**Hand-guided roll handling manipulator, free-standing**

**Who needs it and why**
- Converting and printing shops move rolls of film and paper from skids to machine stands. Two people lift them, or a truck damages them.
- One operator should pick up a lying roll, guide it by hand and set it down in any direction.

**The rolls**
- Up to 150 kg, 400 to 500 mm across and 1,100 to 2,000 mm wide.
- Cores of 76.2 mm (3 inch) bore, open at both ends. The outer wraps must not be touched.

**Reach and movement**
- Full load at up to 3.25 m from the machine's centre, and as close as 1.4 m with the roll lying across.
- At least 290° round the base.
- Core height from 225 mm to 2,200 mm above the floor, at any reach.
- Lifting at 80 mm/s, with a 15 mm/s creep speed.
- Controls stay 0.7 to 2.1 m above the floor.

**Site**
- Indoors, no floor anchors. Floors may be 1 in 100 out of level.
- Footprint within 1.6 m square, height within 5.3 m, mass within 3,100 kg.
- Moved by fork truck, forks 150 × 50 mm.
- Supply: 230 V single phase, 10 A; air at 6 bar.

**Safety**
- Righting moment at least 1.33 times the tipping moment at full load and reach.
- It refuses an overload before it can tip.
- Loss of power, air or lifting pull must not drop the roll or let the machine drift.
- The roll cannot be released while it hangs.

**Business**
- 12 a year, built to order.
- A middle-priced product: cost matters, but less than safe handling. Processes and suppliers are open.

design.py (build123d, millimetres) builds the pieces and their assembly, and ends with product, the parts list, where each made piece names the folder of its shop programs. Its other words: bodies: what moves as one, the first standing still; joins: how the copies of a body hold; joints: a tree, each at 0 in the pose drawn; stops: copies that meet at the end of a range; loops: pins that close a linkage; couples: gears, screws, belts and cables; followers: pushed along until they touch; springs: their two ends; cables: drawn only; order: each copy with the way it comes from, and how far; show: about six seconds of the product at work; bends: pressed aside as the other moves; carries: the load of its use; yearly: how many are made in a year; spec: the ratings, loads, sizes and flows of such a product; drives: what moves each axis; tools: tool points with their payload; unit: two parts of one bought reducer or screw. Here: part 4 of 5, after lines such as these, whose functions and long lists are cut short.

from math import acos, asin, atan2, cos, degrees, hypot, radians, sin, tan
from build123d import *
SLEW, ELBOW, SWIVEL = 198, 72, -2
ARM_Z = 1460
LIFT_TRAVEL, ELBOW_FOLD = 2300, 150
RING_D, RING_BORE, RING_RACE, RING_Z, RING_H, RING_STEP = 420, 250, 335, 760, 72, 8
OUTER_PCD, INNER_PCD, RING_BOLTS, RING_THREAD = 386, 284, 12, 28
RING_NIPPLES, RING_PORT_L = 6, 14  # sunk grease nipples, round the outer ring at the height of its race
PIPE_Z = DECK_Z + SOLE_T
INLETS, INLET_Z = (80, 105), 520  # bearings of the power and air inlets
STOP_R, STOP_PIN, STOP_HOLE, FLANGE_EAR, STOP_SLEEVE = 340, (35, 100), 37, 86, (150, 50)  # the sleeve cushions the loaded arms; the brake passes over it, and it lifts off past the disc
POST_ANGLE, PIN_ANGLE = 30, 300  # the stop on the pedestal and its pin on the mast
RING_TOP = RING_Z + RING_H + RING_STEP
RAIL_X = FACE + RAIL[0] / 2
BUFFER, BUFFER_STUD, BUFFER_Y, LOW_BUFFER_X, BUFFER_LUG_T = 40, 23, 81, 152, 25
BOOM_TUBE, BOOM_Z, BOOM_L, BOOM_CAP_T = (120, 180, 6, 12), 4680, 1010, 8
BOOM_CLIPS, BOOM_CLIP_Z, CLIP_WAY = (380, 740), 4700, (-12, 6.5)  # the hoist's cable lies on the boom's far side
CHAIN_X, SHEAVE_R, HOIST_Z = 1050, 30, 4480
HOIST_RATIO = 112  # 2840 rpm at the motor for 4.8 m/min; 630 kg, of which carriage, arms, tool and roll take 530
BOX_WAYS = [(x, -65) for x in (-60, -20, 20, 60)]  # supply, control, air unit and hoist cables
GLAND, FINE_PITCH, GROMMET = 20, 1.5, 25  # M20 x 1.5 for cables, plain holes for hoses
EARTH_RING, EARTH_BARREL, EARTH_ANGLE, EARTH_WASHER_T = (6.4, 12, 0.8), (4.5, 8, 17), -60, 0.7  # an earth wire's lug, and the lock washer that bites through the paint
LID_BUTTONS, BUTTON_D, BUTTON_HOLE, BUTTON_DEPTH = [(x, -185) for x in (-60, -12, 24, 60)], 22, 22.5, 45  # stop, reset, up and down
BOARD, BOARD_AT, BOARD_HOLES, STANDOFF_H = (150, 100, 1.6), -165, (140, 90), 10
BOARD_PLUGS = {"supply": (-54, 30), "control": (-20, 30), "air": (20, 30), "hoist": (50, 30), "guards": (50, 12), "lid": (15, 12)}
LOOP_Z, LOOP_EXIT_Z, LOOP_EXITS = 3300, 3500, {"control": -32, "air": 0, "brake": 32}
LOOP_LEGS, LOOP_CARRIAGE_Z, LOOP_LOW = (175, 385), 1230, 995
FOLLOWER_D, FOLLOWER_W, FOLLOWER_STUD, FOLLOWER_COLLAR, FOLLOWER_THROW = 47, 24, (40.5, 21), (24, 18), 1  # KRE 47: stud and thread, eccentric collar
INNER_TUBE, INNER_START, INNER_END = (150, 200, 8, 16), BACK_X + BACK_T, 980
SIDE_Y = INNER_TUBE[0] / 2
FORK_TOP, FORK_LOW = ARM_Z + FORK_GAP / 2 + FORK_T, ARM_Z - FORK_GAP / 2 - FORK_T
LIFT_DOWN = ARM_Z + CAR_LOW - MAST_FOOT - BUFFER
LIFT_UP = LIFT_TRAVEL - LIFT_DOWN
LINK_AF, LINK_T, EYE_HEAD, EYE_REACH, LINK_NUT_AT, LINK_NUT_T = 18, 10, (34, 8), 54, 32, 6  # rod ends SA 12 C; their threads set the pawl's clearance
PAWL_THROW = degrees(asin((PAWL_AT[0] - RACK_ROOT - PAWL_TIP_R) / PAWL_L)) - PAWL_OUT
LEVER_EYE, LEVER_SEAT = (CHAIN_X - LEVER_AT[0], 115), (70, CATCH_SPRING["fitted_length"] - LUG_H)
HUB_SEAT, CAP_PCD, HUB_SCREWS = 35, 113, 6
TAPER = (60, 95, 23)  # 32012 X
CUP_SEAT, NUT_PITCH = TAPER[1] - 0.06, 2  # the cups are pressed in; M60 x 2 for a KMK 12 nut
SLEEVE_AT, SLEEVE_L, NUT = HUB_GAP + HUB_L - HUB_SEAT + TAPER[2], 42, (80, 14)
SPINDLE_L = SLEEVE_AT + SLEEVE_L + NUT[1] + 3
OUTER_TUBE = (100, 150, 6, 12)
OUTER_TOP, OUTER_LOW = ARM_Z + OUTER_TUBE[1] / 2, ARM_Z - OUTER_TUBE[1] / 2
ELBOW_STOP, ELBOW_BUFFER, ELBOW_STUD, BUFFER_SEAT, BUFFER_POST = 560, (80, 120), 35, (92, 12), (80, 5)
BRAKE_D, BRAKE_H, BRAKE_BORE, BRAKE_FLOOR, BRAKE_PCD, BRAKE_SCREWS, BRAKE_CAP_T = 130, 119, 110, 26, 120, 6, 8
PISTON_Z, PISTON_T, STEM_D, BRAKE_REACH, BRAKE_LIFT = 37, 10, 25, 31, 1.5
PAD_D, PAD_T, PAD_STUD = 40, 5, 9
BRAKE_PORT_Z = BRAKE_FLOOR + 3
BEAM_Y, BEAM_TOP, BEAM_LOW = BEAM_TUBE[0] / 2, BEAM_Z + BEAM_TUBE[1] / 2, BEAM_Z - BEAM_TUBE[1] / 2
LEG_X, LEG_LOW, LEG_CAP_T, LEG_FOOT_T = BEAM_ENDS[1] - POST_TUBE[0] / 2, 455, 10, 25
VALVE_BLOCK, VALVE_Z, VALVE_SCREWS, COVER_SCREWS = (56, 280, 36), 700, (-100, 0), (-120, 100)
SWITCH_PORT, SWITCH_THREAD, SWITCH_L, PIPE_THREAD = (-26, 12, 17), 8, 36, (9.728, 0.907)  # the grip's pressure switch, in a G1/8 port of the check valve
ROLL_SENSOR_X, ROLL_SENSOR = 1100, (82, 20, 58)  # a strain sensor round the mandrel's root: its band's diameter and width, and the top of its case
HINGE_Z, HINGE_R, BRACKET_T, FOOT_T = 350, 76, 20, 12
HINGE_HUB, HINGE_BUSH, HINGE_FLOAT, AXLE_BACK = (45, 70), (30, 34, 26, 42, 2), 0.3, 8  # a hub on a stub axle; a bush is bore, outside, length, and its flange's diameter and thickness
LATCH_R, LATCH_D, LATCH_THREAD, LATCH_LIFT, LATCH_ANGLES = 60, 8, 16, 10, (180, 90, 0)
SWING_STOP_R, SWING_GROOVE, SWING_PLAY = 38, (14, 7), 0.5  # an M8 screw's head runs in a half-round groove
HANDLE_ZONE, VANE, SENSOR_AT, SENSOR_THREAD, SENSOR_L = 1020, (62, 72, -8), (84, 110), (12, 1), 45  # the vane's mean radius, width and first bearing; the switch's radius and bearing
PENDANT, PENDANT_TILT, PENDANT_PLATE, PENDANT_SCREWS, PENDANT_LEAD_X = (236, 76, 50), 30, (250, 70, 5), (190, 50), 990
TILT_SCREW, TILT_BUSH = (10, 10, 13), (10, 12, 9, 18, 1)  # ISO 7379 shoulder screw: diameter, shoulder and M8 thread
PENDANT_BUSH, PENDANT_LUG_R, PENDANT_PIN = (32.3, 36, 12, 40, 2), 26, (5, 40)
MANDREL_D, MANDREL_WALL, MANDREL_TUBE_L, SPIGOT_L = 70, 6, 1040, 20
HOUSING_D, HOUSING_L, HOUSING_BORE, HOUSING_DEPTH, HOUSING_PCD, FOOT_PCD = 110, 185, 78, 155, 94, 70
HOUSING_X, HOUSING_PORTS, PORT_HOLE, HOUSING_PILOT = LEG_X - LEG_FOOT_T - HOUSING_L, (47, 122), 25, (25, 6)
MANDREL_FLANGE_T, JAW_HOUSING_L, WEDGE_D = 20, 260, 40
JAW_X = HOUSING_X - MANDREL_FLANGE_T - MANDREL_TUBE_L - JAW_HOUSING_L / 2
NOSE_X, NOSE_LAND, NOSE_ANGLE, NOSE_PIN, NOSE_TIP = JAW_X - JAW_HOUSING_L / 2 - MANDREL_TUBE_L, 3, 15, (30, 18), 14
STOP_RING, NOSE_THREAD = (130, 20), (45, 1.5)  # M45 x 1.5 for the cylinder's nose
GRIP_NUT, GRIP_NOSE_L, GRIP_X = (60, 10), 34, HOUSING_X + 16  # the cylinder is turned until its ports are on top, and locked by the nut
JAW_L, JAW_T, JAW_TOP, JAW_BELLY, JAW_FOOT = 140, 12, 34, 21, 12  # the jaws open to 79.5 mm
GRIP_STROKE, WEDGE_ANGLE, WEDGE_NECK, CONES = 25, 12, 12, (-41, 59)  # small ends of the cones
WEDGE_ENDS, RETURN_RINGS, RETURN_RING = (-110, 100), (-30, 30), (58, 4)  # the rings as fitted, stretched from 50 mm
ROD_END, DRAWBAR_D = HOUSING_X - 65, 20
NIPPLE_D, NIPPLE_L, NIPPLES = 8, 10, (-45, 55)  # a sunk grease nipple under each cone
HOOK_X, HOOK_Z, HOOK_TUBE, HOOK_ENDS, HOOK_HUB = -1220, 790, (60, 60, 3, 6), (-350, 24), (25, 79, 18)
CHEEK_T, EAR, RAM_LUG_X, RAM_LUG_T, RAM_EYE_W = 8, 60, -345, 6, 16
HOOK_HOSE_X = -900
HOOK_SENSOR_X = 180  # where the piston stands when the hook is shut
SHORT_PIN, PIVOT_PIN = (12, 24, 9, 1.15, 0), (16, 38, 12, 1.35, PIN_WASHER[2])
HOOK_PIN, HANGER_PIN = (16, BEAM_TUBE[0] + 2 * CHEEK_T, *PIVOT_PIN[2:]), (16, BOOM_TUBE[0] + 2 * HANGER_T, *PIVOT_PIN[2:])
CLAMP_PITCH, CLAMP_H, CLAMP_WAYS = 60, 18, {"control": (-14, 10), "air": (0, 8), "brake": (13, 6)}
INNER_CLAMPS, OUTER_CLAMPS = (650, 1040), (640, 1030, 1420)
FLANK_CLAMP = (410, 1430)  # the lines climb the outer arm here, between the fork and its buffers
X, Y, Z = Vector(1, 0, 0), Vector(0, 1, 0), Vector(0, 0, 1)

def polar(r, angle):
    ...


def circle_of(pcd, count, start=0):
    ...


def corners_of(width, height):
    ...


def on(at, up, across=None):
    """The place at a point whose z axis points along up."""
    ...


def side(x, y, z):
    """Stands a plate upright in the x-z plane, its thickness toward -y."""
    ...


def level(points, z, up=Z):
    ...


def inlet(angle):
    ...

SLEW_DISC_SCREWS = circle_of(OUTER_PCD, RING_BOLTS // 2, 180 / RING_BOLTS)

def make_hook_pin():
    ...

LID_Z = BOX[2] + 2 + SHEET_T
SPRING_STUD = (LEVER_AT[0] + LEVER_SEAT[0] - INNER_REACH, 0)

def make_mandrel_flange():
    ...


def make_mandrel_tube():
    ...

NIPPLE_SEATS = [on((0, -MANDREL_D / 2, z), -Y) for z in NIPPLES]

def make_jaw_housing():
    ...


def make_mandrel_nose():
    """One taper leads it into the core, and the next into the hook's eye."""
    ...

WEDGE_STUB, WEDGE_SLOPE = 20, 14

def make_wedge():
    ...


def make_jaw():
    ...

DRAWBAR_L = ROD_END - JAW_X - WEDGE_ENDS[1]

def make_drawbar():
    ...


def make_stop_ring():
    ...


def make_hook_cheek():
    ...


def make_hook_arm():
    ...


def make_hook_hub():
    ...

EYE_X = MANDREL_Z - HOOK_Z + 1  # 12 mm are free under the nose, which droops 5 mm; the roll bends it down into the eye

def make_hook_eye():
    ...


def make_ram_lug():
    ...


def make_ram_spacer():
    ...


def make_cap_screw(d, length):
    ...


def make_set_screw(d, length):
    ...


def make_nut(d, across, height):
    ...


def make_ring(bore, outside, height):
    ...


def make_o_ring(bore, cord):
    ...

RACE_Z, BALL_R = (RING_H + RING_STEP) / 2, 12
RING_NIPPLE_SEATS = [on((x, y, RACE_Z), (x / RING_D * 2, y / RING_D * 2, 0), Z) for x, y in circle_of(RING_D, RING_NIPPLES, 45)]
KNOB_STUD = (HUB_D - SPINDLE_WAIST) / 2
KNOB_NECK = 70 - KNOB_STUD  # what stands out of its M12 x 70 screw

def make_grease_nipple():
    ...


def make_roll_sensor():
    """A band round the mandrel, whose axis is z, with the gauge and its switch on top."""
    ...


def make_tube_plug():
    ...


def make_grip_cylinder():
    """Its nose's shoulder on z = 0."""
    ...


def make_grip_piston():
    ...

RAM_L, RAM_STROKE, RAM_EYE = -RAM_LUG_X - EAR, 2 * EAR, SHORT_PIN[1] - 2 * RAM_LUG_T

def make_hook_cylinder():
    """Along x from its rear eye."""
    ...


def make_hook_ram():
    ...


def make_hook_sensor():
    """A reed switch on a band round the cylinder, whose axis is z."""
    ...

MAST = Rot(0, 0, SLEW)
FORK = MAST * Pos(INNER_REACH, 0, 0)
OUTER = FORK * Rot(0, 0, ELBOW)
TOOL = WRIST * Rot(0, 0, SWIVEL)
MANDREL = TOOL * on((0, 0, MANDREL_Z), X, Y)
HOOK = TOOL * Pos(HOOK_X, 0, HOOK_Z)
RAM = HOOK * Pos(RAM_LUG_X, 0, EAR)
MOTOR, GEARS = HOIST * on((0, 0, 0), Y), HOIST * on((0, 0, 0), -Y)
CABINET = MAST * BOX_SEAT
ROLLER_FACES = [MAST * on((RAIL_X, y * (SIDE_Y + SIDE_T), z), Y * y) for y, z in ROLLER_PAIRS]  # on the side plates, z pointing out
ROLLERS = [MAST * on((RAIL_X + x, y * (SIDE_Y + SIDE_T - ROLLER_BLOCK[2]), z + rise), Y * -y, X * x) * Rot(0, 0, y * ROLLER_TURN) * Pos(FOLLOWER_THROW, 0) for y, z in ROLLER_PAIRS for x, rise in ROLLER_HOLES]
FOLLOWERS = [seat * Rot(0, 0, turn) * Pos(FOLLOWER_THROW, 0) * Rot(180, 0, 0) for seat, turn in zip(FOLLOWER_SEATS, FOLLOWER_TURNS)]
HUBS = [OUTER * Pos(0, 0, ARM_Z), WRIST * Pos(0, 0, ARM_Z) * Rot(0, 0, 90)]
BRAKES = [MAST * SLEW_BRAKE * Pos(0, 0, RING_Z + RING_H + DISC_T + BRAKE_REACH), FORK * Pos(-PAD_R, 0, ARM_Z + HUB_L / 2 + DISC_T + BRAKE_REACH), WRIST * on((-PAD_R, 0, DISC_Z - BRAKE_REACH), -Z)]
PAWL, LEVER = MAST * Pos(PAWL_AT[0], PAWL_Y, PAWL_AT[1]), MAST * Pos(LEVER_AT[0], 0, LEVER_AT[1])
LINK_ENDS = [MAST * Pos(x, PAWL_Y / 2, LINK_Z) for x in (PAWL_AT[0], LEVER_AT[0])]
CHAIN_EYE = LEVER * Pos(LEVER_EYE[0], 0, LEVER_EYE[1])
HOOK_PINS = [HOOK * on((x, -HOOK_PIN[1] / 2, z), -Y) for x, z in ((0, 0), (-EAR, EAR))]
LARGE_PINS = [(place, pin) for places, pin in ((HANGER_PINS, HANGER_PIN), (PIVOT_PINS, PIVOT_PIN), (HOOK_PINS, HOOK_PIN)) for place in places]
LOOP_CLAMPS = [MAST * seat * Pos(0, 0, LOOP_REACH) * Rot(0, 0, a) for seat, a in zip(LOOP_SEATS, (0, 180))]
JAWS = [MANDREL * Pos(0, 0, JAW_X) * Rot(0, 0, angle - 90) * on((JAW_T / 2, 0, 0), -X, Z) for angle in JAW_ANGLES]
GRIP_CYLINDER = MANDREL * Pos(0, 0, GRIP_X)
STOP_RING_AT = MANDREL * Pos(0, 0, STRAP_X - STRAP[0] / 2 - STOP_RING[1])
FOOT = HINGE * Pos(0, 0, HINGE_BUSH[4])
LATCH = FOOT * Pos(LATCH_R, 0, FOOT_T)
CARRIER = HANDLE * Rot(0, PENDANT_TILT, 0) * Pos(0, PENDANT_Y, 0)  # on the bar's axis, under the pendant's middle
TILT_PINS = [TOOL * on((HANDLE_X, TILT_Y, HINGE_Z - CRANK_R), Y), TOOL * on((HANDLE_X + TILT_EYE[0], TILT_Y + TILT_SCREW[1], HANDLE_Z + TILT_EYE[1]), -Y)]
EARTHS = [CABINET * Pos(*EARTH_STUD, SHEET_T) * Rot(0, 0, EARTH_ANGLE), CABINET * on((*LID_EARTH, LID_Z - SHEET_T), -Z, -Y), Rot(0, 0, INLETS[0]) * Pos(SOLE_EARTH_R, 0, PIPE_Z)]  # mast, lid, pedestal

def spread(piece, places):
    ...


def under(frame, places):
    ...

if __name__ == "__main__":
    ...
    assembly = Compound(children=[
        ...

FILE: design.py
        MANDREL * Pos(0, 0, HOUSING_X - MANDREL_FLANGE_T) * make_mandrel_flange(),  # Mandrel flange-1
        *spread(make_cap_screw(8, 35), under(MANDREL, level(circle_of(HOUSING_PCD, 8, 22.5), HOUSING_X - MANDREL_FLANGE_T, -Z))),  # Mandrel screw
        *spread(make_mandrel_tube(), [MANDREL * Pos(0, 0, x) for x in (JAW_X + JAW_HOUSING_L / 2, NOSE_X)]),  # Mandrel tube
        MANDREL * Pos(0, 0, JAW_X) * make_jaw_housing(),  # Jaw housing-1
        *spread(make_grease_nipple(), [seat * Pos(0, 0, -1) for seat in under(MANDREL * Pos(0, 0, JAW_X), NIPPLE_SEATS) + under(Pos(0, 0, RING_Z), RING_NIPPLE_SEATS)]),  # Grease nipple
        MANDREL * Pos(0, 0, NOSE_X) * make_mandrel_nose(),  # Mandrel nose-1
        MANDREL * Pos(0, 0, ROLL_SENSOR_X) * make_roll_sensor(),  # Roll sensor-1
        STOP_RING_AT * make_stop_ring(),  # Stop ring-1
        STOP_RING_AT * on((0, -MANDREL_D / 2 - 25, STOP_RING[1] / 2), -Y) * make_set_screw(8, 25),  # Ring screw-1
        GRIP_CYLINDER * make_grip_cylinder(),  # Grip cylinder-1
        MANDREL * Pos(0, 0, HOUSING_X + 4) * make_nut(NOSE_THREAD[0], *GRIP_NUT),  # Grip nut-1
        GRIP_CYLINDER * make_grip_piston(),  # Grip piston-1
        MANDREL * Pos(0, 0, ROD_END - DRAWBAR_L) * make_drawbar(),  # Drawbar-1
        MANDREL * Pos(0, 0, JAW_X) * make_wedge(),  # Wedge-1
        *spread(make_jaw(), JAWS),  # Jaw
        *spread(make_o_ring(*RETURN_RING), [MANDREL * Pos(0, 0, JAW_X + x) for x in RETURN_RINGS]),  # Return ring

        *spread(make_hook_cheek(), [HOOK * side(0, y, 0) for y in (BEAM_Y + CHEEK_T, -BEAM_Y)]),  # Hook cheek
        HOOK * make_hook_arm(),  # Hook arm-1
        HOOK * on((0, 0, 0), Y) * make_hook_hub(),  # Hook hub-1
        *spread(make_ring(HOOK_PIN[0], HOOK_HUB[2], 20), [HOOK * on((0, y * HOOK_HUB[1] / 2, 0), Y * -y) for y in (1, -1)]),  # Hook bush
        HOOK * Pos(EYE_X, 0, HOOK_TUBE[1] / 2) * make_hook_eye(),  # Hook eye-1
        HOOK * on((HOOK_ENDS[0], 0, 0), -X) * make_tube_plug(),  # Tube plug-1
        *spread(make_ram_lug(), [RAM * side(0, y, 0) for y in (SHORT_PIN[1] / 2, -RAM_EYE / 2)]),  # Ram lug
        *spread(make_hook_pin(), HOOK_PINS),  # Hook pin
        *spread(make_ram_spacer(), [HOOK * on((-EAR, y * (BEAM_Y - 0.25), EAR), Y * -y) for y in (1, -1)]),  # Ram spacer
        RAM * make_hook_cylinder(),  # Hook cylinder-1
        RAM * make_hook_ram(),  # Hook ram-1
        RAM * on((HOOK_SENSOR_X, 0, 0), X) * make_hook_sensor(),  # Hook sensor-1
    ])


# The product

def n(piece, *numbers):
    """Names of copies: those in a range, or those numbered."""
    return [f"{piece}-{k}" for k in (numbers[0] if len(numbers) == 1 and isinstance(numbers[0], range) else numbers)]


def upto(piece, count):
    return n(piece, range(1, count + 1))


def nth(piece, k, count):
    """The kth set of so many copies."""
    return n(piece, range(count * (k - 1) + 1, count * k + 1))


def one(*pieces):
    return [f"{piece}-1" for piece in pieces]


def point(frame, *at):
    return list((frame * Pos(*at or (0, 0, 0))).position)


def way(frame, direction):
    return list((frame * Pos(direction)).position - frame.position)


def made(material, finish, *pieces, **more):
    return {piece: {"folder": piece.lower().replace(" ", "_"), "material": material, "finish": finish, **more} for piece in pieces}


def standard(name, *pieces):
    return {piece: {"bought": name} for piece in pieces}


def unit(name, finish, material, grams, *threads):
    return {"bought": name, "finish": finish, "material": material, "grams": grams, **({"threads": list(threads)} if threads else {})}


def thread(male, d, pitch, start, end, x=0, y=0):
    return {"male": male, "d": d, "pitch": pitch, "from": [x, y, start], "to": [x, y, end]}


def joined(kind, *chains):
    """Each copy, or list of copies, in a chain is joined to the next."""
    listed = lambda item: [item] if isinstance(item, str) else item
    return [[a, b, kind] for chain in chains for left, right in zip(chain, chain[1:]) for a in listed(left) for b in listed(right)]


def paired(kind, left, right):
    return [[a, b, kind] for a, b in zip(left, right)]


def joint(name, kind, parent, frame, axis, moves=None, **more):
    return {"name": name, "type": kind, "on": parent, "moves": moves or name, "at": point(frame), "axis": way(frame, axis), **more}


def put(copies, frame=Pos(), direction=None, travel=60, **more):
    return {"put": [copies] if isinstance(copies, str) else copies, **({"from": way(frame, direction), "travel": travel} if direction else {}), **more}


def each(copies, frames, direction, travel=60):
    return [put(copy, frame, direction, travel) for copy, frame in zip(copies, frames)]


def group(name, *steps):
    return {"group": name, "steps": list(steps)}


def route(d, *legs, finish="black rubber"):
    """A cable through corners, rounded to 3.5 diameters or to a corner's fourth number. A leg is (body, frame, corners...)."""
    corners = [(body, (frame * Pos(p[:3])).position, p[3] if len(p) > 3 else 3.5 * d) for body, frame, *points in legs for p in points]
    runs = [(b[1] - a[1]).normalized() for a, b in zip(corners, corners[1:])]
    through = [[corners[0][0], list(corners[0][1]), list(runs[0])]]
    for (body, at, radius), before, after in zip(corners[1:], runs, runs[1:]):
        cut = radius * tan(radians(before.get_angle(after)) / 2)
        through += [[body, list(at - before * cut), list(before)], [body, list(at + after * cut), list(after)]] if cut > 0.5 else [[body, list(at), list(after)]]
    return {"d": d, "finish": finish, "through": through + [[corners[-1][0], list(corners[-1][1]), list(runs[-1])]]}


def wire(*corners, finish="blue plastic"):
    return route(3, ("mast", CABINET, *corners), finish=finish)


def earth_wire(body, k, frame, *corners):
    into_lug = [(EARTH_BARREL[2] + run, 0, EARTH_WASHER_T + EARTH_BARREL[0] / 2) for run in (14, 0)]
    return route(3, (body, frame, *corners), (body, EARTHS[k], *into_lug), finish="green plastic")


UNDER_ARM, ON_ARM, JUNCTION_Z = ARM_Z - INNER_TUBE[1] / 2 - CLAMP_H / 2, OUTER_TOP + CLAMP_H / 2, ARM_Z - INNER_TUBE[1] / 2 - 28
UNDER_FORK, BEHIND_CAP = FORK_LOW - CLAMP_H / 2, (INNER_END - 16, SIDE_Y + 7)  # the second: where a line climbs the inner arm, between its cap and a buffer
INTO_BRAKE = [(-BRAKE_D / 2 - run, 0, BRAKE_PORT_Z) for run in (60, 10)]
BOOM_LINE = (-BOOM_TUBE[0] / 2 - CLIP_WAY[1], BOOM_CLIP_Z + CLIP_WAY[0])
PENDANT_LEAD = -PENDANT[0] / 2, 0, PENDANT_PLATE[2] + PENDANT[2] / 2
PENDANT_END = polar(PENDANT_LUG_R + 1 + PENDANT_LEAD[2], 90 - PENDANT_TILT)
PLUG_Z = STANDOFF_H + BOARD[2] + 2
PLUG = (BOARD_AT + BOARD_PLUGS["control"][1], PLUG_Z)


def plug(name, rise=45):
    """Up out of a header on the board."""
    x, y = BOARD_PLUGS[name]
    return [(x, BOARD_AT + y, z) for z in (PLUG_Z, rise)]


def button(k, pole, z):
    """Down from one of the two terminals of a button in the lid."""
    x, y = LID_BUTTONS[k]
    return [(-x, y + pole, LID_Z - BUTTON_DEPTH), (-x, y + pole, z)]


def through_gland(k, end, rise):
    """From a terminal in the control box, over and out through a gland into the mast."""
    x, y = BOX_WAYS[k]
    return [(x, *end), (x, end[0], rise, 33), (x, y, rise, 33), (x, y, -75)]


def lift_loop(line):
    """Out of the mast, hanging in a U from its clamp to the carriage's, and under the side plate to the inner arm."""
    x, y = LOOP_EXITS[line], CLAMP_WAYS[line][0]
    fixed, moving = [point(MAST.inverse() * clamp, y, 0, CLAMP_H / 2)[:2] for clamp in LOOP_CLAMPS]
    bend, turn = (moving[0] - fixed[0]) / 2 - 2, LOOP_CARRIAGE_Z + 45
    return [("mast", MAST, (x, -20, LOOP_EXIT_Z - 200), (x, -20, LOOP_EXIT_Z), (x, -162, LOOP_EXIT_Z), (x, -162, LOOP_EXIT_Z - 70), (*fixed, LOOP_Z + 55 + y), (*fixed, LOOP_Z - 60)),
            ("carriage", MAST, (*fixed, LOOP_LOW + y, bend), (*moving, LOOP_LOW + y, bend), (*moving, turn), (510 - y / 2, y - 20, turn), (590, y, UNDER_ARM), (INNER_CLAMPS[0] + 40, y, UNDER_ARM))]


def elbow_loop(line):
    """From under the inner arm past the lamp's bracket, to which it is tied; in a slack bight below the fork; and up the outer arm's flank to its top."""
    y = CLAMP_WAYS[line][0]
    x, flank = FLANK_CLAMP[0] + y, -OUTER_TUBE[0] / 2 - CLAMP_H / 2
    return [("carriage", FORK, (-510, y, UNDER_FORK), (-420, y, UNDER_FORK), (-350, y, 1312), (-210, y - 45, 1275, 100), (70, y - 45, 1285, 50)),
            ("outer arm", OUTER, (200, y - 90, 1180 + y, 90), (x, flank, 1200 + y, 100), (x, flank, 1580 - y, 40), (540, y, 1562), (OUTER_CLAMPS[0] - 50, y, ON_ARM), (OUTER_CLAMPS[2] + 40, y, ON_ARM))]


def inlet_end(k):
    return point(Pos(0, 0, PIPE_Z) * inlet(INLETS[k]), 0, 0, -14)


def hook_hose(x, port):
    return route(6, ("tool", TOOL, (LEG_X + x, BEAM_Y, 770), (LEG_X + x, x - 10, 770), (HOOK_HOSE_X + x, 8 + x, HOOK_Z), (HOOK_HOSE_X + x, -75, HOOK_Z)),
                 ("hook cylinder", TOOL, (-1000 + 8 * x, -80, 660 + 4 * x, 45), (HOOK_X + 10, -80, 780 + 2 * x, 100), (HOOK_X + RAM_LUG_X + port, -65, HOOK_Z + EAR), (HOOK_X + RAM_LUG_X + port, -19, HOOK_Z + EAR)))


def brake_pot(k):
    """Body, piston and spring, closed by the cap's own screws; and the anvil with its pad."""
    brake = BRAKES[k - 1]
    return [group(f"piston {k}", put(n("Brake piston", k)), put(n("Stem seal", k), brake, -Z), put(n("Piston seal", k), brake, Z)),
            group(f"brake {k}", put(n("Brake body", k)), put(n("Brake fitting", k), brake, -X), put(f"@piston {k}", brake, Z, 150), put(n("Brake pad", k), brake, -Z), put(n("Brake spring", k), brake, Z, 100),
                  put(n("Brake cap", k), brake, Z), put(nth("Brake screw", k, BRAKE_SCREWS), brake, Z)),
            group(f"anvil {k}", put(n("Brake anvil", k)), put(n("Brake pad", k + 3), brake, Z))]


def brake_steps(k):
    brake = BRAKES[k - 1]
    return [put(f"@brake {k}", brake, Z, 80), put(nth("Brake pillar", k, 2), brake, -Z), put(f"@anvil {k}", brake, -Z, 30), put(nth("Anvil screw", k, 2), brake, -Z, 70)]


def roller_pair(k):
    """Built on the bench; its rollers enter the rail through the notch in the side plate."""
    face = ROLLER_FACES[k - 1]
    return [group(f"roller pair {k}", put(n("Roller plate", k)), put(n("Roller block", k), face, -Z), *[put(n("Roller stud", j) + n("Main roller", j), face, -Z) for j in (2 * k - 1, 2 * k)], put(nth("Roller nut", k, 2), face, Z)),
            put(f"@roller pair {k}", face, Z), put(nth("Roller screw", k, 4), face, Z, 40)]


def pinned(pin, place, clip, travel):
    return [put(pin, place, Z, travel), put(clip, place, -X, 30)]


def large_pin(pin, k, travel):
    place = LARGE_PINS[k - 1][0]
    return [put(pin, place, Z, travel), put(n("Pin washer", k), place, -Z, 15), put(n("Large clip", k), place, -X, 30)]


S235, S355, ALUMINIUM = "mild steel S235", "structural steel S355", "aluminium 6061-T6"
YELLOW, CHARCOAL, ORANGE, BLACK = "#e6c414 paint", "#26282c paint", "#e39a35 paint", "black paint"
HOIST_NAME = "two-speed electric chain hoist 630 kg, 4.8 and 0.9 m/min: inverter, motor 230 V 1300 W, planetary gearbox 112:1, disc brake, slip clutch set to 5.9 kN, geared limit switch with three cams, and chain bag"
RING_NAME, TAPER_NAME = "four-point ball slewing ring bearing 420 x 250 x 80, sealed, with 6 x M6 in its top face and 6 x M8 x 1 grease ports", "taper roller bearing 32012 X 60x95x23"
FOLLOWER_NAME, UNION_NAME = "sealed cam follower bearing KRE 47 PP, eccentric collar 24, stud M20 x 1.5", "rotary union with slip ring, 1 air passage and 18 ways 24 V 2 A"
ROLLER_NAME = "sealed track roller bearing KRE 52 PP, cylindrical ring, eccentric collar 24, stud M20 x 1.5, greased through the stud"
GRIP_NAME, RAM_NAME = "air cylinder, bore 63, stroke 25, nose M45 x 1.5, 6 bar", "air cylinder, bore 32, stroke 125, with eyes, 6 bar"
LAMP_NAME, PENDANT_NAME = "red signal lamp 24 V 2 W, stem M16", "pendant station 24 V 2 A, eight hold-to-run buttons and two-channel latching stop button"
PLUNGER_NAME = "spring-loaded index plunger M16 x 1.5, pin 8, lift 10"
STOP_GAP = degrees(2 * asin((STOP_PIN[0] + STOP_SLEEVE[0]) / 4 / STOP_R))
SLEW_RANGE = [(POST_ANGLE - PIN_ANGLE - SLEW) % 360 - 360 + STOP_GAP, (POST_ANGLE - PIN_ANGLE - SLEW) % 360 - STOP_GAP]
ELBOW_RANGE = [-ELBOW_FOLD - ELBOW, ELBOW_FOLD - ELBOW]
BRAKE_NAMES, BRAKE_ON, BRAKE_FACES = ("slew brake", "elbow brake", "swivel brake"), ("mast", "carriage", "outer arm"), one("Slew disc", "Elbow disc", "Swivel disc")
CALIPERS = [name.replace("brake", "caliper") for name in BRAKE_NAMES]
SWING_RANGE = [-degrees(SWING_PLAY / SWING_STOP_R), 180 + degrees(SWING_PLAY / SWING_STOP_R)]
HOIST_FIXED = one("Hoist body", "Hoist motor case", "Hoist gear case", "Hoist gearbox", "Hoist stator", "Hoist brake", "Hoist limit switch", "Hoist inverter", "Chain bag") + upto("Sheave bearing", 2) + upto("Rotor bearing", 2)
BRAKES_OFF = {name: BRAKE_LIFT for name in BRAKE_NAMES}

product = {
    "name": "Mast-type roll manipulator",
    "yearly": 12,
    "pieces": {
        **made(S235, CHARCOAL, "Deck plate", "Base wall", "Cross wall", "Fork tunnel", "Ballast slab", "Foot block"),
        **made(S355, YELLOW, "Sole plate", "Pedestal pipe", "Cable anchor", "Gusset", "Pedestal flange", "Stop pin", "Slew disc", "Mast flange", "Mast stub", "Mast tube", "Mast cap", "Near rail", "Far rail", "Buffer lug", "Boom tube", "Boom cap",
               "Side plate", "Back plate", "Follower block", "Follower foot", "Roller plate", "Roller block", "Inner arm", "Buffer post", "Buffer seat", "Arm cap", "Fork web", "Fork spacer", "Upper fork", "Lower fork",
               "Pivot lug", "Lift lever", "Outer arm", "Outer cap", "Hub", "Hub yoke", "Yoke packer", "Elbow disc", "Brake hanger", "Brake seat",
               "Swivel disc", "Post head", "Drop post", "Post flange", "Beam pad", "Tool beam", "Beam cap", "Outer leg", "Leg cap", "Leg foot", "Inner leg", "Leg tie", "Mandrel collar", "Handle pad", "Handle bracket",
               "Hinge axle", "Hook cheek", "Hook arm", "Hook hub", "Hook eye", "Ram lug"),
        **made(S355, ORANGE, "Hanger plate"),
        **made(S355, "zinc steel", "Mandrel tube", "Jaw housing", "Mandrel nose", "Ram spacer", "Brake anvil"),
        **made(S355, "zinc steel", "Mandrel flange", threads=[thread(False, *NOSE_THREAD, -10, MANDREL_FLANGE_T + 4)]),
        **made(S235, BLACK, "Handle foot", "Hinge hub", "Handlebar", "Tilt crank", "Tilt link", "Pendant plate", "Pendant lever", "Pendant lug", "Hatch cover", "Catch link"),
        **made("wear steel 450 HB", BLACK, "Rack", "Wear strip"),
        **made(S235, YELLOW, "Lamp bracket", "Pedestal cover", "Mast cover"),
        **made("steel DC01", YELLOW, "Valve cover"),
        **made("steel DC01", "light grey paint", "Control box", "Box lid", "Lid tab"),
        **made("steel C45", "blackened steel", "Pawl", "Jaw", "Spindle sleeve"),
        **made("steel C45", "zinc steel", "Drawbar", threads=[thread(False, 12, 1.75, 0, 24), thread(False, 12, 1.75, DRAWBAR_L, DRAWBAR_L - 24)]),

        **made("alloy steel 42CrMo4", "blackened steel", "Wedge", threads=[thread(True, 12, 1.75, WEDGE_ENDS[1] + 4, WEDGE_ENDS[1] + WEDGE_STUB)]),
        **made("alloy steel 42CrMo4", YELLOW, "Spindle", threads=[thread(True, TAPER[0], NUT_PITCH, SLEEVE_AT + SLEEVE_L - 3, SPINDLE_L)]),
        **made("alloy steel 42CrMo4", "zinc steel", "Short pin", "Pivot pin", "Hook pin", "Hanger pin"),
        **made("stainless steel 303", "stainless steel", "Brake piston", "Brake pillar"),
        **made("spring steel", "blackened steel", "Brake spring", "Catch spring"),
        **made(ALUMINIUM, "aluminium", "Brake body", "Brake cap", "Stop ring"),
        **made(ALUMINIUM, YELLOW, "Swivel cap"),
        **made("aluminium 7075-T6", BLACK, "Cylinder housing"),
        **made("FR4", "green plastic", "Interlock board"),
        **made(S235, YELLOW, "Loop bracket"),
        **standard("ISO4762 M16x45", "Sole screw"), **standard("ISO4762 M12x45", "Inner ring screw", "Outer ring screw"), **standard("ISO4762 M12x30", "Tool screw"),
        **standard("ISO10642 M10x65", "Anvil screw"), **standard("ISO4762 M10x40", "Seat screw", "Foot screw", "Swivel screw"), **standard("ISO4762 M10x35", "Elbow screw"), **standard("ISO4762 M10x30", "Collar screw"),
        **standard("ISO4762 M8x35", "Mandrel screw", "Handle screw"), **standard("ISO4762 M8x12", "Swing stop"), **standard("ISO4762 M6x70", "Cap screw"),
        **standard("ISO4762 M6x16", "Bracket screw"), **standard("ISO4762 M6x8", "Spring stud"), **standard("ISO4762 M5x40", "Check valve screw"), **standard("ISO4762 M5x30", "Brake screw"),
        **standard("ISO4762 M5x35", "Valve screw"), **standard("ISO4762 M5x25", "Clamp screw"), **standard("ISO4762 M5x10", "Junction screw", "Clip screw"), **standard("ISO4762 M4x12", "Union screw", "Regulator screw"),
        **standard("ISO7380 M6x12", "Box screw", "Earth screw", "Air unit screw", "Access screw"), **standard("ISO7380 M5x12", "Pendant screw"), **standard("ISO7380 M5x10", "Lid screw", "Cover screw"),
        **standard("ISO7380 M4x8", "Hatch screw"), **standard("ISO7380 M3x6", "Board screw"), **standard("ISO10642 M10x20", "Rack screw"), **standard("ISO4026 M8x25", "Ring screw"),
        **standard("ISO4032 M20x1.5", "Follower nut"), **standard("ISO4032 M6", "Earth nut"), **standard("ISO7380 M6x10", "Lid earth screw"), **standard("ISO4762 M4x6", "Drive screw"),
        **standard("ISO4035 M24", "Foot nut"), **standard("ISO4035 M16x1.5", "Lamp nut"), **standard("ISO2338 8x30", "Dowel"), **standard("DIN6799 9", "Small clip"), **standard("DIN6799 12", "Large clip"),
        **standard("STANDOFF M5x12", "Lid post"), **standard("STANDOFF M3x10", "Standoff"), **standard("ORING 20x3", "Stem seal"), **standard("ORING 105x3", "Piston seal"),
        **standard("ISO10642 M10x16", "Strip screw"), **standard("ISO10642 M6x16", "Disc screw"), **standard("ISO4762 M5x12", "Keeper screw"), **standard("ISO4035 M12", "Link nut"), **standard("ISO7089 M16", "Pin washer"),
        **standard("ISO4762 M10x25", "Roller screw"), **standard("ISO4035 M20x1.5", "Roller nut"), **standard("ISO2338 8x24", "Roller dowel"), **standard("ISO10642 M6x20", "Crank screw"), **standard("ISO4035 M12x1", "Sensor nut"),
        "Return ring": unit("elastic ring 58 x 4 as fitted, free bore 50, NBR", "black rubber", "rubber NBR", 2.6),
        "Levelling foot": unit("levelling foot M24 x 75, pad 100", "zinc steel", "steel", 970, thread(True, 24, 3, 25, 100)),
        "Stop sleeve": unit("rubber buffer sleeve 34 x 150 x 50, 75 Shore A", "black rubber", "rubber", 1000),
        "Power inlet": unit("panel plug 7/8 inch, 3 poles, 230 V 13 A, M20 x 1.5", "black plastic", "PA6-GF30", 60, thread(True, 20, 1.5, 0, -14)),
        "Cable gland": unit("cable gland M20 x 1.5 for 6 to 12 mm", "black plastic", "PA6", 12, thread(True, GLAND, 1.5, 0, -10)),
        "Grommet": unit("rubber grommet for a 25 mm hole", "black rubber", "rubber EPDM", 3),
        "Air inlet": unit("air coupling with bulkhead thread M20 x 1.5, 10 bar", "brass", "brass", 150, thread(True, 20, 1.5, 0, -14)),
        "Slew outer ring": unit(RING_NAME, "#c4a416 paint", "steel", 25600, *[thread(False, 12, 1.75, 0, RING_THREAD, *p) for p in circle_of(OUTER_PCD, RING_BOLTS)],
                                *[thread(False, 6, 1, RING_H, RING_H - 14, *p) for p in SLEW_DISC_SCREWS],
                                *[{"male": False, "d": NIPPLE_D, "pitch": 1, "from": point(seat), "to": point(seat, 0, 0, -RING_PORT_L)} for seat in RING_NIPPLE_SEATS]),
        "Slew inner ring": unit(RING_NAME, "blackened steel", "steel", 21200, *[thread(False, 12, 1.75, RING_TOP - RING_Z, RING_TOP - RING_Z - RING_THREAD, *p) for p in circle_of(INNER_PCD, RING_BOLTS)]),
        "Buffer": unit("rubber buffer 40 x 40 with stud M8 x 23", "black rubber", "rubber", 80, thread(True, 8, 1.25, 0, -BUFFER_STUD)),
        "Elbow buffer": unit("cellular polyurethane buffer 80 x 120 with stud M12 x 35", "black rubber", "foam", 400, thread(True, 12, 1.75, 0, -ELBOW_STUD)),
        "Hoist body": unit(HOIST_NAME, ORANGE, "aluminium", 6500),
        "Hoist motor case": unit(HOIST_NAME, ORANGE, "aluminium", 2500),
        "Hoist gear case": unit(HOIST_NAME, ORANGE, "aluminium", 1400),
        "Hoist gearbox": unit(HOIST_NAME, "steel", "steel", 4200),
        "Hoist stator": unit(HOIST_NAME, "copper", "steel", 5200),
        "Hoist brake": unit(HOIST_NAME, "zinc steel", "steel", 2000),
        "Sheave bearing": unit(HOIST_NAME, "steel", "steel", 120),
        "Rotor bearing": unit(HOIST_NAME, "steel", "steel", 22),
        "Hoist rotor": unit(HOIST_NAME, "steel", "steel", 2200),
        "Load sheave": unit(HOIST_NAME, "blackened steel", "steel", 1200),
        "Hoist limit switch": unit(HOIST_NAME, "black plastic", "PA6-GF30", 200),
        "Hoist inverter": unit(HOIST_NAME, ORANGE, "aluminium", 900),
        "Chain bag": unit(HOIST_NAME, "#23262b plastic", "PVC", 900),
        "Chain swivel": unit("load chain swivel with clevis, 6.3 mm chain, 630 kg", "blackened steel", "steel", 1200),
        "DIN rail": unit("DIN rail 35 x 7.5 x 170", "zinc steel", "steel", 60),
        "Contactor": unit("contactor 230 V 18 A with mirror contact, coil 24 V 5 W", "grey plastic", "PA6-GF30 V0", 480),
        "Safety relay": unit("two-channel safety relay with monitored reset and contactor feedback, 24 V 3 W", "yellow plastic", "PA6-GF30 V0", 170),
        "Load monitor": unit("DIN rail load monitor for a 4-20 mA load pin, three limit relays, 24 V 3 W", "dark grey plastic", "PC V0", 130),
        "Lid gasket": unit("self-adhesive foam gasket 10 x 3, EPDM", "black rubber", "foam", 7),
        "Lid stop button": unit("two-channel latching stop button 22 mm, 24 V 2 A", "red plastic", "PA6-GF30", 45, thread(True, BUTTON_D, 1.5, 0, -16)),
        "Lid button": unit("push button 22 mm, 24 V 2 A", "black plastic", "PA6-GF30", 25, thread(True, BUTTON_D, 1.5, 0, -16)),
        "Button nut": unit("mounting nut M22 x 1.5", "black plastic", "PA6-GF30", 2, thread(False, BUTTON_D, 1.5, 0, 6)),
        "Cable clip": unit("P-clip for a 10 mm cable", "black plastic", "PA6", 1),
        "Breaker": unit("circuit breaker with switch, 2 poles, 230 V C10 A", "white plastic", "PA6-GF30 V0", 240),
        "Power supply": unit("DIN rail power supply 230 V to 24 V 2.5 A 60 W", "dark grey plastic", "PC V0", 190),
        "Terminal block": unit("DIN rail terminal block with earth, 8 ways, 230 V 24 A", "grey plastic", "PA6-GF30 V0", 90),
        "Earth lug": unit("crimp ring lug M6 for 2.5 mm2, tinned", "zinc steel", "copper", 2),
        "Earth lock washer": unit("serrated lock washer DIN 6798 A 6.4", "zinc steel", "steel", 0.4),
        "Air unit": unit("air unit 6 bar: filter, regulator, gauge, pressure switch, dump valve and brake valve 24 V 2 W", "dark grey paint", "aluminium", 950),
        "Follower stud": unit(FOLLOWER_NAME, "steel", "steel", 200, thread(True, 20, 1.5, FOLLOWER_STUD[1] - FOLLOWER_STUD[0], -FOLLOWER_STUD[0])),
        "Follower ring": unit(FOLLOWER_NAME, "steel", "steel", 200),
        "Roller stud": unit(ROLLER_NAME, "steel", "steel", 200, thread(True, 20, 1.5, FOLLOWER_STUD[1] - FOLLOWER_STUD[0], -FOLLOWER_STUD[0])),
        "Main roller": unit(ROLLER_NAME, "steel", "steel", 270),
        "Load pin": unit("load measuring pin 16 x 38, 12 kN, 4-20 mA, 24 V 0.5 W, with keeper plate", "stainless steel", "stainless steel", 150),
        "Rod end": unit("rod end SA 12 C, male M12", "zinc steel", "steel", 86, thread(True, 12, 1.75, EYE_REACH - 28, EYE_REACH)),
        "Junction box": unit("junction box 24 V, 18 ways", "black plastic", "PA6-GF30", 170),
        "Brake manifold": unit("air manifold, 3 ports for 6 mm hose", "black anodised aluminium", "aluminium", 260),
        "Lamp base": unit(LAMP_NAME, "light grey plastic", "ABS", 110, thread(True, 16, 1.5, 0, 14)),
        "Lamp lens": unit(LAMP_NAME, "#8c1f3a plastic", "PC", 100),
        "Hose clamp": unit("split hose clamp block for 10, 8 and 6 mm", "black plastic", "PP", 16),
        "Drag knob": unit("star knob 60 with brass-tipped screw M12 x 70", "black plastic", "steel", 130, thread(True, 12, 1.75, KNOB_NECK, -KNOB_STUD)),
        "Bearing cup": unit(TAPER_NAME, "steel", "steel", 190),
        "Bearing cone": unit(TAPER_NAME, "steel", "steel", 400),
        "Shaft seal": unit("lip seal 70 x 95 x 10 NBR", "black rubber", "rubber NBR", 50),
        "Circlip": unit("circlip for a bore, DIN 472 95 x 3", "blackened steel", "spring steel", 48),
        "Lock nut": unit("bearing lock nut KMK 12, M60 x 2, with locking screw", "steel", "steel", 220, thread(False, TAPER[0], NUT_PITCH, 0, NUT[1])),
        "Union stator": unit(UNION_NAME, "dark grey paint", "aluminium", 170),
        "Union rotor": unit(UNION_NAME, "aluminium", "aluminium", 220),
        "Brake pad": unit("friction pad 40 x 5 on a steel back with stud M8 x 9", "dark grey plastic", "bakelite", 30, thread(True, 8, 1.25, PAD_T, PAD_T + PAD_STUD)),
        "Brake fitting": unit("push-in air fitting M5 for 6 mm hose", "nickel", "brass", 6, thread(True, 5, 0.8, 0, -5)),
        "Valve block": unit("valve terminal, two spring-centred 5/3 valves 24 V 2 W, with exhaust throttles and cable junction", "aluminium", "aluminium", 1300, *[thread(False, 5, 0.8, VALVE_BLOCK[2], VALVE_BLOCK[2] - 12, 0, z) for z in COVER_SCREWS]),
        "Grip regulator": unit("air pressure regulator with gauge and return flow, 6 bar", "black plastic", "aluminium", 420),
        "Check valve": unit("double pilot-operated air check valve G1/8, each line opens the other", "black anodised aluminium", "aluminium", 190,
                            {**thread(False, *PIPE_THREAD, 0, 0), "from": list(SWITCH_PORT), "to": point(on(SWITCH_PORT, -X), 0, 0, -SWITCH_THREAD - 2)}),
        "Grip switch": unit("pressure switch G1/8, set to 4.5 bar, 24 V 0.5 A", "zinc steel", "steel", 60, thread(True, *PIPE_THREAD, 0, -SWITCH_THREAD)),
        "Grease nipple": unit("flush grease nipple M8 x 1 with hexagon socket", "zinc steel", "steel", 3, thread(True, NIPPLE_D, 1, 0, -NIPPLE_L)),
        "Hinge bush": unit("flanged plain bearing bush 30 x 34 x 26, PTFE lined", "bronze", "bronze", 45),
        "Tilt bush": unit("flanged plain bearing bush 10 x 12 x 9, PTFE lined", "bronze", "bronze", 3),
        "Tilt screw": unit("shoulder screw ISO 7379 10 x 10, M8", "blackened steel", "steel", 21, thread(True, 8, 1.25, 0, -TILT_SCREW[2])),
        "Pendant bush": unit("flanged plastic plain bearing bush for 32 mm tube, 36 x 12", "dark grey plastic", "PA6", 4),
        "Pendant pin": unit("slotted spring pin ISO 8752 5 x 40", "blackened steel", "spring steel", 4),
        "Handle sensor": unit("inductive proximity switch M12 x 1, flush, range 4 mm, normally open, 24 V 0.2 A", "nickel", "brass", 25, thread(True, *SENSOR_THREAD, 0, 5 - SENSOR_L)),
        "Roll sensor": unit("clamp-on strain sensor for a 70 mm shaft, with limit switch output, 24 V 0.5 A", "black anodised aluminium", "aluminium", 130),
        "Plunger body": unit(PLUNGER_NAME, "blackened steel", "steel", 50, thread(True, LATCH_THREAD, FINE_PITCH, 0, -FOOT_T)),
        "Plunger pin": unit(PLUNGER_NAME, "black plastic", "steel", 40),
        "Hand grip": unit("rubber hand grip for 32 mm tube", "black rubber", "rubber", 55),
        "Pendant": unit(PENDANT_NAME, "#e6b414 plastic", "ABS", 600, *[thread(False, 5, 0.8, 0, 12, *p) for p in corners_of(*PENDANT_SCREWS)]),
        "Pendant keys": unit(PENDANT_NAME, "black plastic", "ABS", 60),
        "Stop button": unit(PENDANT_NAME, "red plastic", "ABS", 30),
        "Grip cylinder": unit(GRIP_NAME, "aluminium", "aluminium", 950, thread(True, *NOSE_THREAD, 0, -GRIP_NOSE_L)),
        "Grip nut": unit("cylinder mounting nut M45 x 1.5", "zinc steel", "steel", 120, thread(False, *NOSE_THREAD, 0, GRIP_NUT[1])),
        "Grip piston": unit(GRIP_NAME, "stainless steel", "steel", 480, thread(True, 12, 1.75, ROD_END - GRIP_X, ROD_END - GRIP_X - 20)),
        "Hook bush": unit("wrapped plain bearing bush 16 x 18 x 20, PTFE lined", "bronze", "bronze", 8),
        "Tube plug": unit("ribbed tube plug 60 x 60", "black plastic", "HDPE", 22),
        "Hook cylinder": unit(RAM_NAME, BLACK, "aluminium", 420),
        "Hook sensor": unit("reed switch 24 V 0.5 A on its band clip", "black plastic", "PA6-GF30", 8),
        "Hook ram": unit(RAM_NAME, "stainless steel", "steel", 300),
    },
    "bodies": {
        "base": upto("Deck plate", 2),
        "mast": one("Slew inner ring", "Mast flange", "Mast stub", "Mast tube", "Mast cap", "Mast cover", "Near rail", "Far rail", "Boom tube", "Boom cap", "Control box", "Box lid", "Lid gasket", "Lid stop button", "Earth screw", "Lid earth screw", "Earth nut",
                    "Breaker", "Power supply", "Terminal block", "Safety relay", "Load monitor", "Interlock board", "Air unit", "Loop bracket", "Hose clamp")
        + n("Stop pin", 2) + upto("Inner ring screw", 12) + upto("Rack", 2) + upto("Rack screw", 10) + upto("Wear strip", 2) + upto("Strip screw", 10) + upto("Buffer lug", 2) + upto("Buffer", 4)
        + upto("Hanger plate", 2) + upto("Hanger pin", 4) + upto("Large clip", 4) + upto("Pin washer", 4) + n("Access screw", range(3, 7)) + upto("Cable clip", 2) + upto("Clip screw", 2) + upto("Lid button", 3) + upto("Button nut", 4)
        + upto("Lid tab", 4) + upto("Lid post", 4) + upto("Lid screw", 4) + upto("DIN rail", 2) + upto("Box screw", 6) + upto("Contactor", 2) + upto("Standoff", 4) + upto("Board screw", 4) + upto("Air unit screw", 2) + upto("Clamp screw", 2)
        + upto("Earth lock washer", 2) + upto("Earth lug", 2) + upto("Cable gland", 8) + upto("Grommet", 2) + HOIST_FIXED,
        "sheave": one("Load sheave"),
        "rotor": one("Hoist rotor"),
        "carriage": one("Back plate", "Inner arm", "Arm cap", "Fork spacer", "Upper fork", "Lower fork", "Catch spring", "Spring stud", "Pivot pin", "Load pin", "Keeper screw", "Junction box", "Brake manifold", "Lamp bracket", "Lamp base", "Lamp lens", "Lamp nut", "Spindle", "Spindle sleeve", "Lock nut")
        + upto("Side plate", 2) + upto("Follower block", 2) + upto("Follower foot", 4) + upto("Follower stud", 4) + upto("Follower nut", 4) + upto("Pivot lug", 4) + n("Pin washer", 5) + n("Large clip", 5)
        + upto("Roller plate", 4) + upto("Roller block", 4) + upto("Roller stud", 8) + upto("Roller nut", 8) + upto("Roller screw", 16) + upto("Roller dowel", 8)
        + upto("Fork web", 2) + upto("Buffer post", 2) + upto("Buffer seat", 2) + upto("Elbow buffer", 2)
        + upto("Junction screw", 4) + upto("Bracket screw", 2) + n("Loop bracket", 2) + n("Hose clamp", 2, 3, 8) + n("Clamp screw", 3, 4, 5, 6, 15, 16) + upto("Bearing cone", 2) + upto("Elbow screw", 6),
        **{f"roller {k}": n("Main roller", k) for k in range(1, 9)},
        **{f"follower {k}": n("Follower ring", k) for k in range(1, 5)},
        "pawl": one("Pawl", "Short pin", "Small clip"),
        "link": one("Catch link") + upto("Rod end", 2) + upto("Link nut", 2),
        "chain end": one("Chain swivel"),
        "lever": one("Lift lever") + n("Spring stud", 2) + n("Short pin", 2, 3) + n("Small clip", 2, 3),
        "outer arm": one("Outer arm", "Elbow disc", "Swivel cap", "Union stator", "Brake hanger", "Brake seat") + upto("Outer cap", 2) + upto("Hub", 2) + upto("Hub yoke", 4) + upto("Yoke packer", 4) + upto("Drag knob", 2) + upto("Circlip", 4) + upto("Bearing cup", 4) + upto("Shaft seal", 4)
        + upto("Cap screw", HUB_SCREWS) + nth("Disc screw", 2, HUB_SCREWS) + upto("Union screw", 2) + upto("Seat screw", 2) + n("Hose clamp", range(4, 8)) + n("Clamp screw", range(7, 15)),
        **{name: n("Brake body", k) + n("Brake cap", k) + n("Brake spring", k) + n("Brake fitting", k) + nth("Brake screw", k, BRAKE_SCREWS) + nth("Brake pillar", k, 2) + n("Brake anvil", k) + nth("Anvil screw", k, 2) + n("Brake pad", k + 3)
           for k, name in enumerate(CALIPERS, 1)},
        **{name: n("Brake piston", k) + n("Brake pad", k) + n("Stem seal", k) + n("Piston seal", k) for k, name in enumerate(BRAKE_NAMES, 1)},
        "tool": one("Union rotor", "Drive screw", "Swivel disc", "Post head", "Drop post", "Post flange", "Beam pad", "Tool beam", "Outer leg", "Leg cap", "Leg foot", "Leg tie", "Mandrel collar", "Valve block", "Valve cover", "Grip regulator", "Check valve", "Grip switch",
                    "Handle pad", "Handle bracket", "Hinge axle", "Handle sensor", "Sensor nut", "Tilt crank", "Tilt screw", "Cylinder housing", "Mandrel flange", "Jaw housing", "Mandrel nose", "Roll sensor", "Stop ring", "Ring screw", "Grip cylinder", "Grip nut")
        + n("Spindle", 2) + n("Spindle sleeve", 2) + n("Lock nut", 2) + n("Bearing cone", 3, 4) + upto("Swivel screw", 6) + upto("Tool screw", 4) + upto("Dowel", 2) + upto("Beam cap", 2) + upto("Hatch cover", 2) + upto("Hatch screw", 6) + upto("Inner leg", 2)
        + upto("Collar screw", 4) + upto("Valve screw", 2) + upto("Cover screw", 2) + upto("Regulator screw", 2) + upto("Check valve screw", 2) + upto("Handle screw", 3) + upto("Crank screw", 2) + upto("Foot screw", 4)
        + upto("Mandrel screw", 8) + upto("Mandrel tube", 2) + upto("Grease nipple", 2) + upto("Return ring", 2) + upto("Hook cheek", 2) + upto("Hook pin", 2) + n("Pin washer", 6, 7) + n("Large clip", 6, 7) + upto("Ram spacer", 2)
        + n("Cable gland", 9) + n("Grommet", 3, 4, 5, 6),
        "handle": one("Handle foot", "Hinge hub", "Handlebar", "Hand grip", "Swing stop", "Plunger body") + upto("Hinge bush", 2) + upto("Pendant pin", 2),
        "pendant": one("Pendant plate", "Pendant lever", "Pendant lug", "Pendant", "Pendant keys", "Stop button") + upto("Pendant bush", 2) + upto("Pendant screw", 4) + n("Tilt screw", 2),
        "tilt link": one("Tilt link") + upto("Tilt bush", 2),
        "handle latch": one("Plunger pin"),
        "drawbar": one("Grip piston", "Drawbar", "Wedge"),
        **{f"jaw {k}": n("Jaw", k) for k in (1, 2, 3)},
        "hook": one("Hook arm", "Hook hub", "Hook eye", "Tube plug") + upto("Hook bush", 2) + upto("Ram lug", 2) + n("Short pin", 4) + n("Small clip", 4),
        "hook cylinder": one("Hook cylinder", "Hook sensor"),
        "hook ram": one("Hook ram"),
    },
    # Welds are MAG fillets, with a leg of 0.7 of the thinner wall; those on the mandrel, between the deck plates and above the mast's stub are bevelled butt welds, ground flush.
    # Flanges with pipe or stub, hubs with their yokes and the fork head are welded first and machined in one clamping; a set-up bar through the bores lines them up on the arms.
    # Screws, studs and the drawbar's threads are set with medium threadlocker, all but the earth screws, lids' screws and drag knobs. Bearings are packed with grease.
    "joins": joined("weld", [upto("Ballast slab", 3), upto("Fork tunnel", 2), upto("Cross wall", 4), upto("Base wall", 2)], ["Deck plate-1", "Deck plate-2"], [upto("Deck plate", 2), n("Cross wall", 1, 4)],
                    ["Deck plate-1", "Base wall-2"], ["Deck plate-2", "Base wall-1"], [n("Foot block", 1, 2), "Cross wall-1"], [n("Foot block", 3, 4), "Cross wall-4"], [n("Foot block", 1, 3), "Base wall-1"], [n("Foot block", 2, 4), "Base wall-2"],
                    ["Sole plate-1", "Pedestal pipe-1", "Pedestal flange-1", "Stop pin-1"], ["Sole plate-1", upto("Gusset", 4), "Pedestal pipe-1", "Cable anchor-1"], ["Control box-1", upto("Lid tab", 4)],
                    ["Stop pin-2", "Mast flange-1", "Mast stub-1", "Mast tube-1", one("Mast cap", "Boom tube", "Near rail", "Far rail")], ["Mast stub-1", one("Near rail", "Far rail")], ["Boom tube-1", "Boom cap-1"], ["Near rail-1", "Buffer lug-1"], ["Far rail-1", "Buffer lug-2"],
                    ["Mast tube-1", "Loop bracket-1"], ["Side plate-2", "Loop bracket-2"], ["Follower block-1", n("Follower foot", 1, 2)], ["Follower block-2", n("Follower foot", 3, 4)],
                    [upto("Follower foot", 4) + upto("Pivot lug", 2), "Back plate-1", upto("Side plate", 2)], ["Back plate-1", "Inner arm-1", upto("Side plate", 2) + upto("Buffer post", 2) + one("Arm cap")],
                    [one("Arm cap", "Fork spacer"), one("Upper fork", "Lower fork"), upto("Fork web", 2), one("Arm cap", "Fork spacer")], ["Upper fork-1", n("Pivot lug", 3, 4)],
                    ["Outer arm-1", upto("Outer cap", 2) + upto("Yoke packer", 4) + one("Brake hanger")], ["Hub-1", n("Hub yoke", 1, 2)], ["Hub-2", n("Hub yoke", 3, 4)],
                    ["Post head-1", "Drop post-1", "Post flange-1"], ["Inner leg-1", "Handle pad-1"], ["Handle bracket-1", "Hinge axle-1"], ["Pendant lever-1", "Pendant plate-1", "Pendant lug-1"],
                    ["Tool beam-1", one("Beam pad", "Outer leg") + upto("Beam cap", 2) + upto("Inner leg", 2) + upto("Hook cheek", 2)], ["Outer leg-1", "Leg cap-1", "Leg foot-1"], ["Leg tie-1", upto("Inner leg", 2)],
                    ["Hinge hub-1", "Handle foot-1", "Handlebar-1"], ["Mandrel flange-1", "Mandrel tube-1", "Jaw housing-1", "Mandrel tube-2", "Mandrel nose-1"], ["Hook hub-1", "Hook arm-1", "Hook eye-1", upto("Ram lug", 2)])
    + joined("press", ["Stop pin-1", "Stop sleeve-1"], ["Control box-1", upto("Standoff", 4)], ["Hub-1", upto("Bearing cup", 2) + upto("Shaft seal", 2)], ["Hub-2", n("Bearing cup", 3, 4) + n("Shaft seal", 3, 4)],
             ["Mast tube-1", "Grommet-1"], ["Mast stub-1", "Grommet-2"], ["Drop post-1", "Grommet-3"], ["Tool beam-1", n("Grommet", 4, 5, 6)], ["Beam pad-1", upto("Dowel", 2)], ["Hook hub-1", upto("Hook bush", 2)], ["Hook arm-1", "Tube plug-1"],
             ["Handlebar-1", one("Hand grip") + upto("Pendant pin", 2)], ["Hinge hub-1", upto("Hinge bush", 2)], ["Tilt link-1", upto("Tilt bush", 2)], ["Pendant lever-1", "Pendant bush-1"], ["Pendant lug-1", "Pendant bush-2"],
             ["Side plate-1", n("Roller dowel", 1, 2, 5, 6)], ["Side plate-2", n("Roller dowel", 3, 4, 7, 8)])
    + paired("weld", upto("Roller plate", 4) + upto("Buffer post", 2) + upto("Hub yoke", 4), upto("Roller block", 4) + upto("Buffer seat", 2) + upto("Yoke packer", 4)) + paired("press", upto("Lid tab", 4), upto("Lid post", 4))
    + joined("glue", one("Box lid", "Lid gasket")) + joined("clamp", one("Hook cylinder", "Hook sensor"), one("Mandrel tube", "Roll sensor"))
    + joined("snap", ["Hub-1", n("Circlip", 1, 2)], ["Hub-2", n("Circlip", 3, 4)], ["DIN rail-1", upto("Contactor", 2) + one("Safety relay", "Load monitor")], ["DIN rail-2", one("Breaker", "Power supply", "Terminal block")]),
    "joints": [
        joint("slew", "hinge", "base", Pos(0, 0, RING_Z + RACE_Z), Z, "mast", range=SLEW_RANGE, after={"slew brake": BRAKE_LIFT}, holds_by=one("Brake pad", "Slew disc")),
        joint("lift", "slide", "mast", MAST * Pos(RAIL_X, 0, ARM_Z), Z, "carriage", range=[-LIFT_DOWN, LIFT_UP]),  # from buffer to buffer; the limit switches are set 10 mm short of them
        joint("elbow", "hinge", "carriage", HUBS[0], Z, "outer arm", range=ELBOW_RANGE, after={"elbow brake": BRAKE_LIFT}, holds_by=["Brake pad-2", "Elbow disc-1"]),
        joint("swivel", "hinge", "outer arm", HUBS[1], Z, "tool", after={"swivel brake": BRAKE_LIFT}, holds_by=["Brake pad-3", "Swivel disc-1"]),
        joint("grip", "slide", "tool", GRIP_CYLINDER, Z, "drawbar", range=[0, GRIP_STROKE]),
        *[joint(f"jaw {k}", "slide", "tool", jaw * Pos(0, JAW_BELLY, JAW_T / 2), Y, range=[0, GRIP_STROKE * tan(radians(WEDGE_ANGLE))]) for k, jaw in enumerate(JAWS, 1)],
        joint("hook", "hinge", "tool", HOOK, -Y, range=[0, 90]),  # the cylinder has 2 degrees to spare when raised, and the eye meets the nose 1 degree past upright
        joint("hook cylinder", "hinge", "hook", RAM, Y),
        joint("hook ram", "slide", "hook cylinder", RAM * Pos(RAM_L / 2, 0), X, range=[0, RAM_STROKE]),
        joint("sheave", "hinge", "mast", MOTOR, Z),
        joint("rotor", "hinge", "mast", MOTOR * Pos(0, 0, 130), Z),
        *[joint(f"roller {k}", "hinge", "carriage", place * Pos(0, 0, FOLLOWER_W / 2), Z) for k, place in enumerate(ROLLERS, 1)],
        *[joint(f"follower {k}", "hinge", "carriage", place * Pos(0, 0, FOLLOWER_W / 2), Z) for k, place in enumerate(FOLLOWERS, 1)],
        joint("catch", "hinge", "carriage", PAWL, Y, "pawl", range=[0, PAWL_THROW], holds_by="load"),  # the chain's pull holds the pawl out against its spring
        joint("link", "hinge", "pawl", LINK_ENDS[0], Y),
        joint("lever", "hinge", "carriage", LEVER, Y),
        joint("chain end", "hinge", "lever", CHAIN_EYE, Y, slack=True),
        *[joint(caliper, "slide", body, brake, Z, range=[-BRAKE_LIFT, 0], after={name: BRAKE_LIFT}, holds_by=[pad, disc])
          for caliper, name, body, brake, pad, disc in zip(CALIPERS, BRAKE_NAMES, BRAKE_ON, BRAKES, n("Brake pad", 4, 5, 6), BRAKE_FACES)],
        *[joint(name, "slide", caliper, brake, Z, range=[0, BRAKE_LIFT]) for caliper, name, brake in zip(CALIPERS, BRAKE_NAMES, BRAKES)],
        joint("handle", "hinge", "tool", FOOT * Pos(0, 0, HINGE_HUB[1] / 2), Z, range=SWING_RANGE, after={"lift": HANDLE_ZONE, "handle latch": LATCH_LIFT}, holds_by=one("Plunger pin", "Handle bracket")),
        joint("handle latch", "slide", "handle", LATCH, Z, range=[0, LATCH_LIFT]),
        joint("pendant", "hinge", "handle", CARRIER, Y),
        joint("tilt link", "hinge", "tool", TILT_PINS[0] * Pos(0, 0, TILT_SCREW[1] / 2), Z),
    ],
    "stops": [
        *[{"joint": "slew", "at": end, "between": ["Stop pin-2", "Stop sleeve-1"]} for end in SLEW_RANGE],
        {"joint": "lift", "at": -LIFT_DOWN, "between": ["Side plate-1", "Buffer-1"]}, {"joint": "lift", "at": LIFT_UP, "between": ["Side plate-1", "Buffer-3"]},
        *[{"joint": "elbow", "at": end, "between": ["Outer arm-1", buffer]} for end, buffer in zip(ELBOW_RANGE, n("Elbow buffer", 2, 1))],
        *[{"joint": "grip", "at": end, "between": one("Grip piston", "Grip cylinder")} for end in (0, GRIP_STROKE)],
        {"joint": "catch", "at": 0, "between": one("Lift lever", "Upper fork")}, {"joint": "catch", "at": PAWL_THROW, "between": one("Pawl", "Rack")},
        *[{"joint": name, "at": 0, "between": [f"Brake pad-{k}", face]} for k, (name, face) in enumerate(zip(BRAKE_NAMES, BRAKE_FACES), 1)],
        *[{"joint": name, "at": BRAKE_LIFT, "between": [f"Brake piston-{k}", f"Brake cap-{k}"]} for k, name in enumerate(BRAKE_NAMES, 1)],
        *[{"joint": name, "at": end, "between": [f"Brake pad-{pad}", face]} for k, (name, face) in enumerate(zip(CALIPERS, BRAKE_FACES), 1) for end, pad in ((-BRAKE_LIFT, k), (0, k + 3))],
        *[{"joint": "handle", "at": end, "between": one("Swing stop", "Handle bracket")} for end in SWING_RANGE],
        *[{"joint": "handle latch", "at": end, "between": one("Plunger pin", "Plunger body")} for end in (0, LATCH_LIFT)],
    ],
    "loops": [
        {"between": ["link", "lever"], "at": point(LINK_ENDS[1]), "axis": way(MAST, Y)},
        {"between": ["tilt link", "pendant"], "at": point(TILT_PINS[1], 0, 0, TILT_SCREW[1] / 2), "axis": way(TOOL, Y)},
        {"between": ["hook ram", "tool"], "at": point(RAM, RAM_L, 0, 0), "axis": way(TOOL, Y)},
    ],
    "couples": [
        {"follows": "sheave", "drive": "lift", "ratio": -degrees(1 / SHEAVE_R), "cable": True},
        {"follows": "rotor", "drive": "sheave", "ratio": HOIST_RATIO, "between": one("Hoist rotor", "Load sheave"), "unit": True},
        *[{"follows": f"roller {k}", "drive": "lift", "between": [f"Main roller-{k}", rail], "friction": True} for k, rail in enumerate(one("Near rail", "Near rail", "Far rail", "Far rail") * 2, 1)],
        *[{"follows": f"follower {k}", "drive": "lift", "between": [f"Follower ring-{k}", track], "friction": True} for k, track in ((1, "Rack-1"), (4, "Wear strip-1"))],
    ],
    "followers": [{"joint": f"jaw {k}", "between": [f"Jaw-{k}", "Wedge-1"], "toward": -1} for k in (1, 2, 3)],
    "bends": [[ring, jaw] for ring in upto("Return ring", 2) for jaw in upto("Jaw", 3)],
    "springs": [
        {"copy": "Catch spring-1", "from": ["carriage", point(FORK, *SPRING_STUD, FORK_TOP)], "to": ["lever", point(LEVER, LEVER_SEAT[0], 0, LEVER_SEAT[1])]},
        *[{"copy": f"Return ring-{k}", "from": ["jaw 1", point(JAWS[0], x, sum(RETURN_RING) / 2, JAW_T / 2)], "to": [f"jaw {k + 1}", point(JAWS[k], x, sum(RETURN_RING) / 2, JAW_T / 2)]} for k, x in enumerate(RETURN_RINGS, 1)],
        *[{"copy": f"Brake spring-{k}", "from": [body, point(brake, 0, 0, BRAKE_H)], "to": [name, point(brake, 0, 0, PISTON_Z + PISTON_T)]} for k, (name, body, brake) in enumerate(zip(BRAKE_NAMES, CALIPERS, BRAKES), 1)],
    ],
    "drives": [
        {"joint": "lift", "by": one("Hoist stator", "Hoist rotor"), "rated": 5900, "peak": 5900, "speed": 80, "brake": True},  # the slip clutch limits both; it creeps at 15 mm/s
        {"joint": "grip", "by": one("Grip cylinder", "Grip piston"), "rated": 1500, "peak": 1680, "speed": 25, "brake": True},  # its brake is the air that the check valve traps
        {"joint": "hook", "by": one("Hook cylinder", "Hook ram"), "rated": 22, "peak": 25, "speed": 45},
    ],
    "tools": [{"on": "Jaw housing-1", "at": point(MANDREL), "payload_kg": 150}],
    "carries": [{"on": ["Jaw housing-1"], "newtons": 1470}],
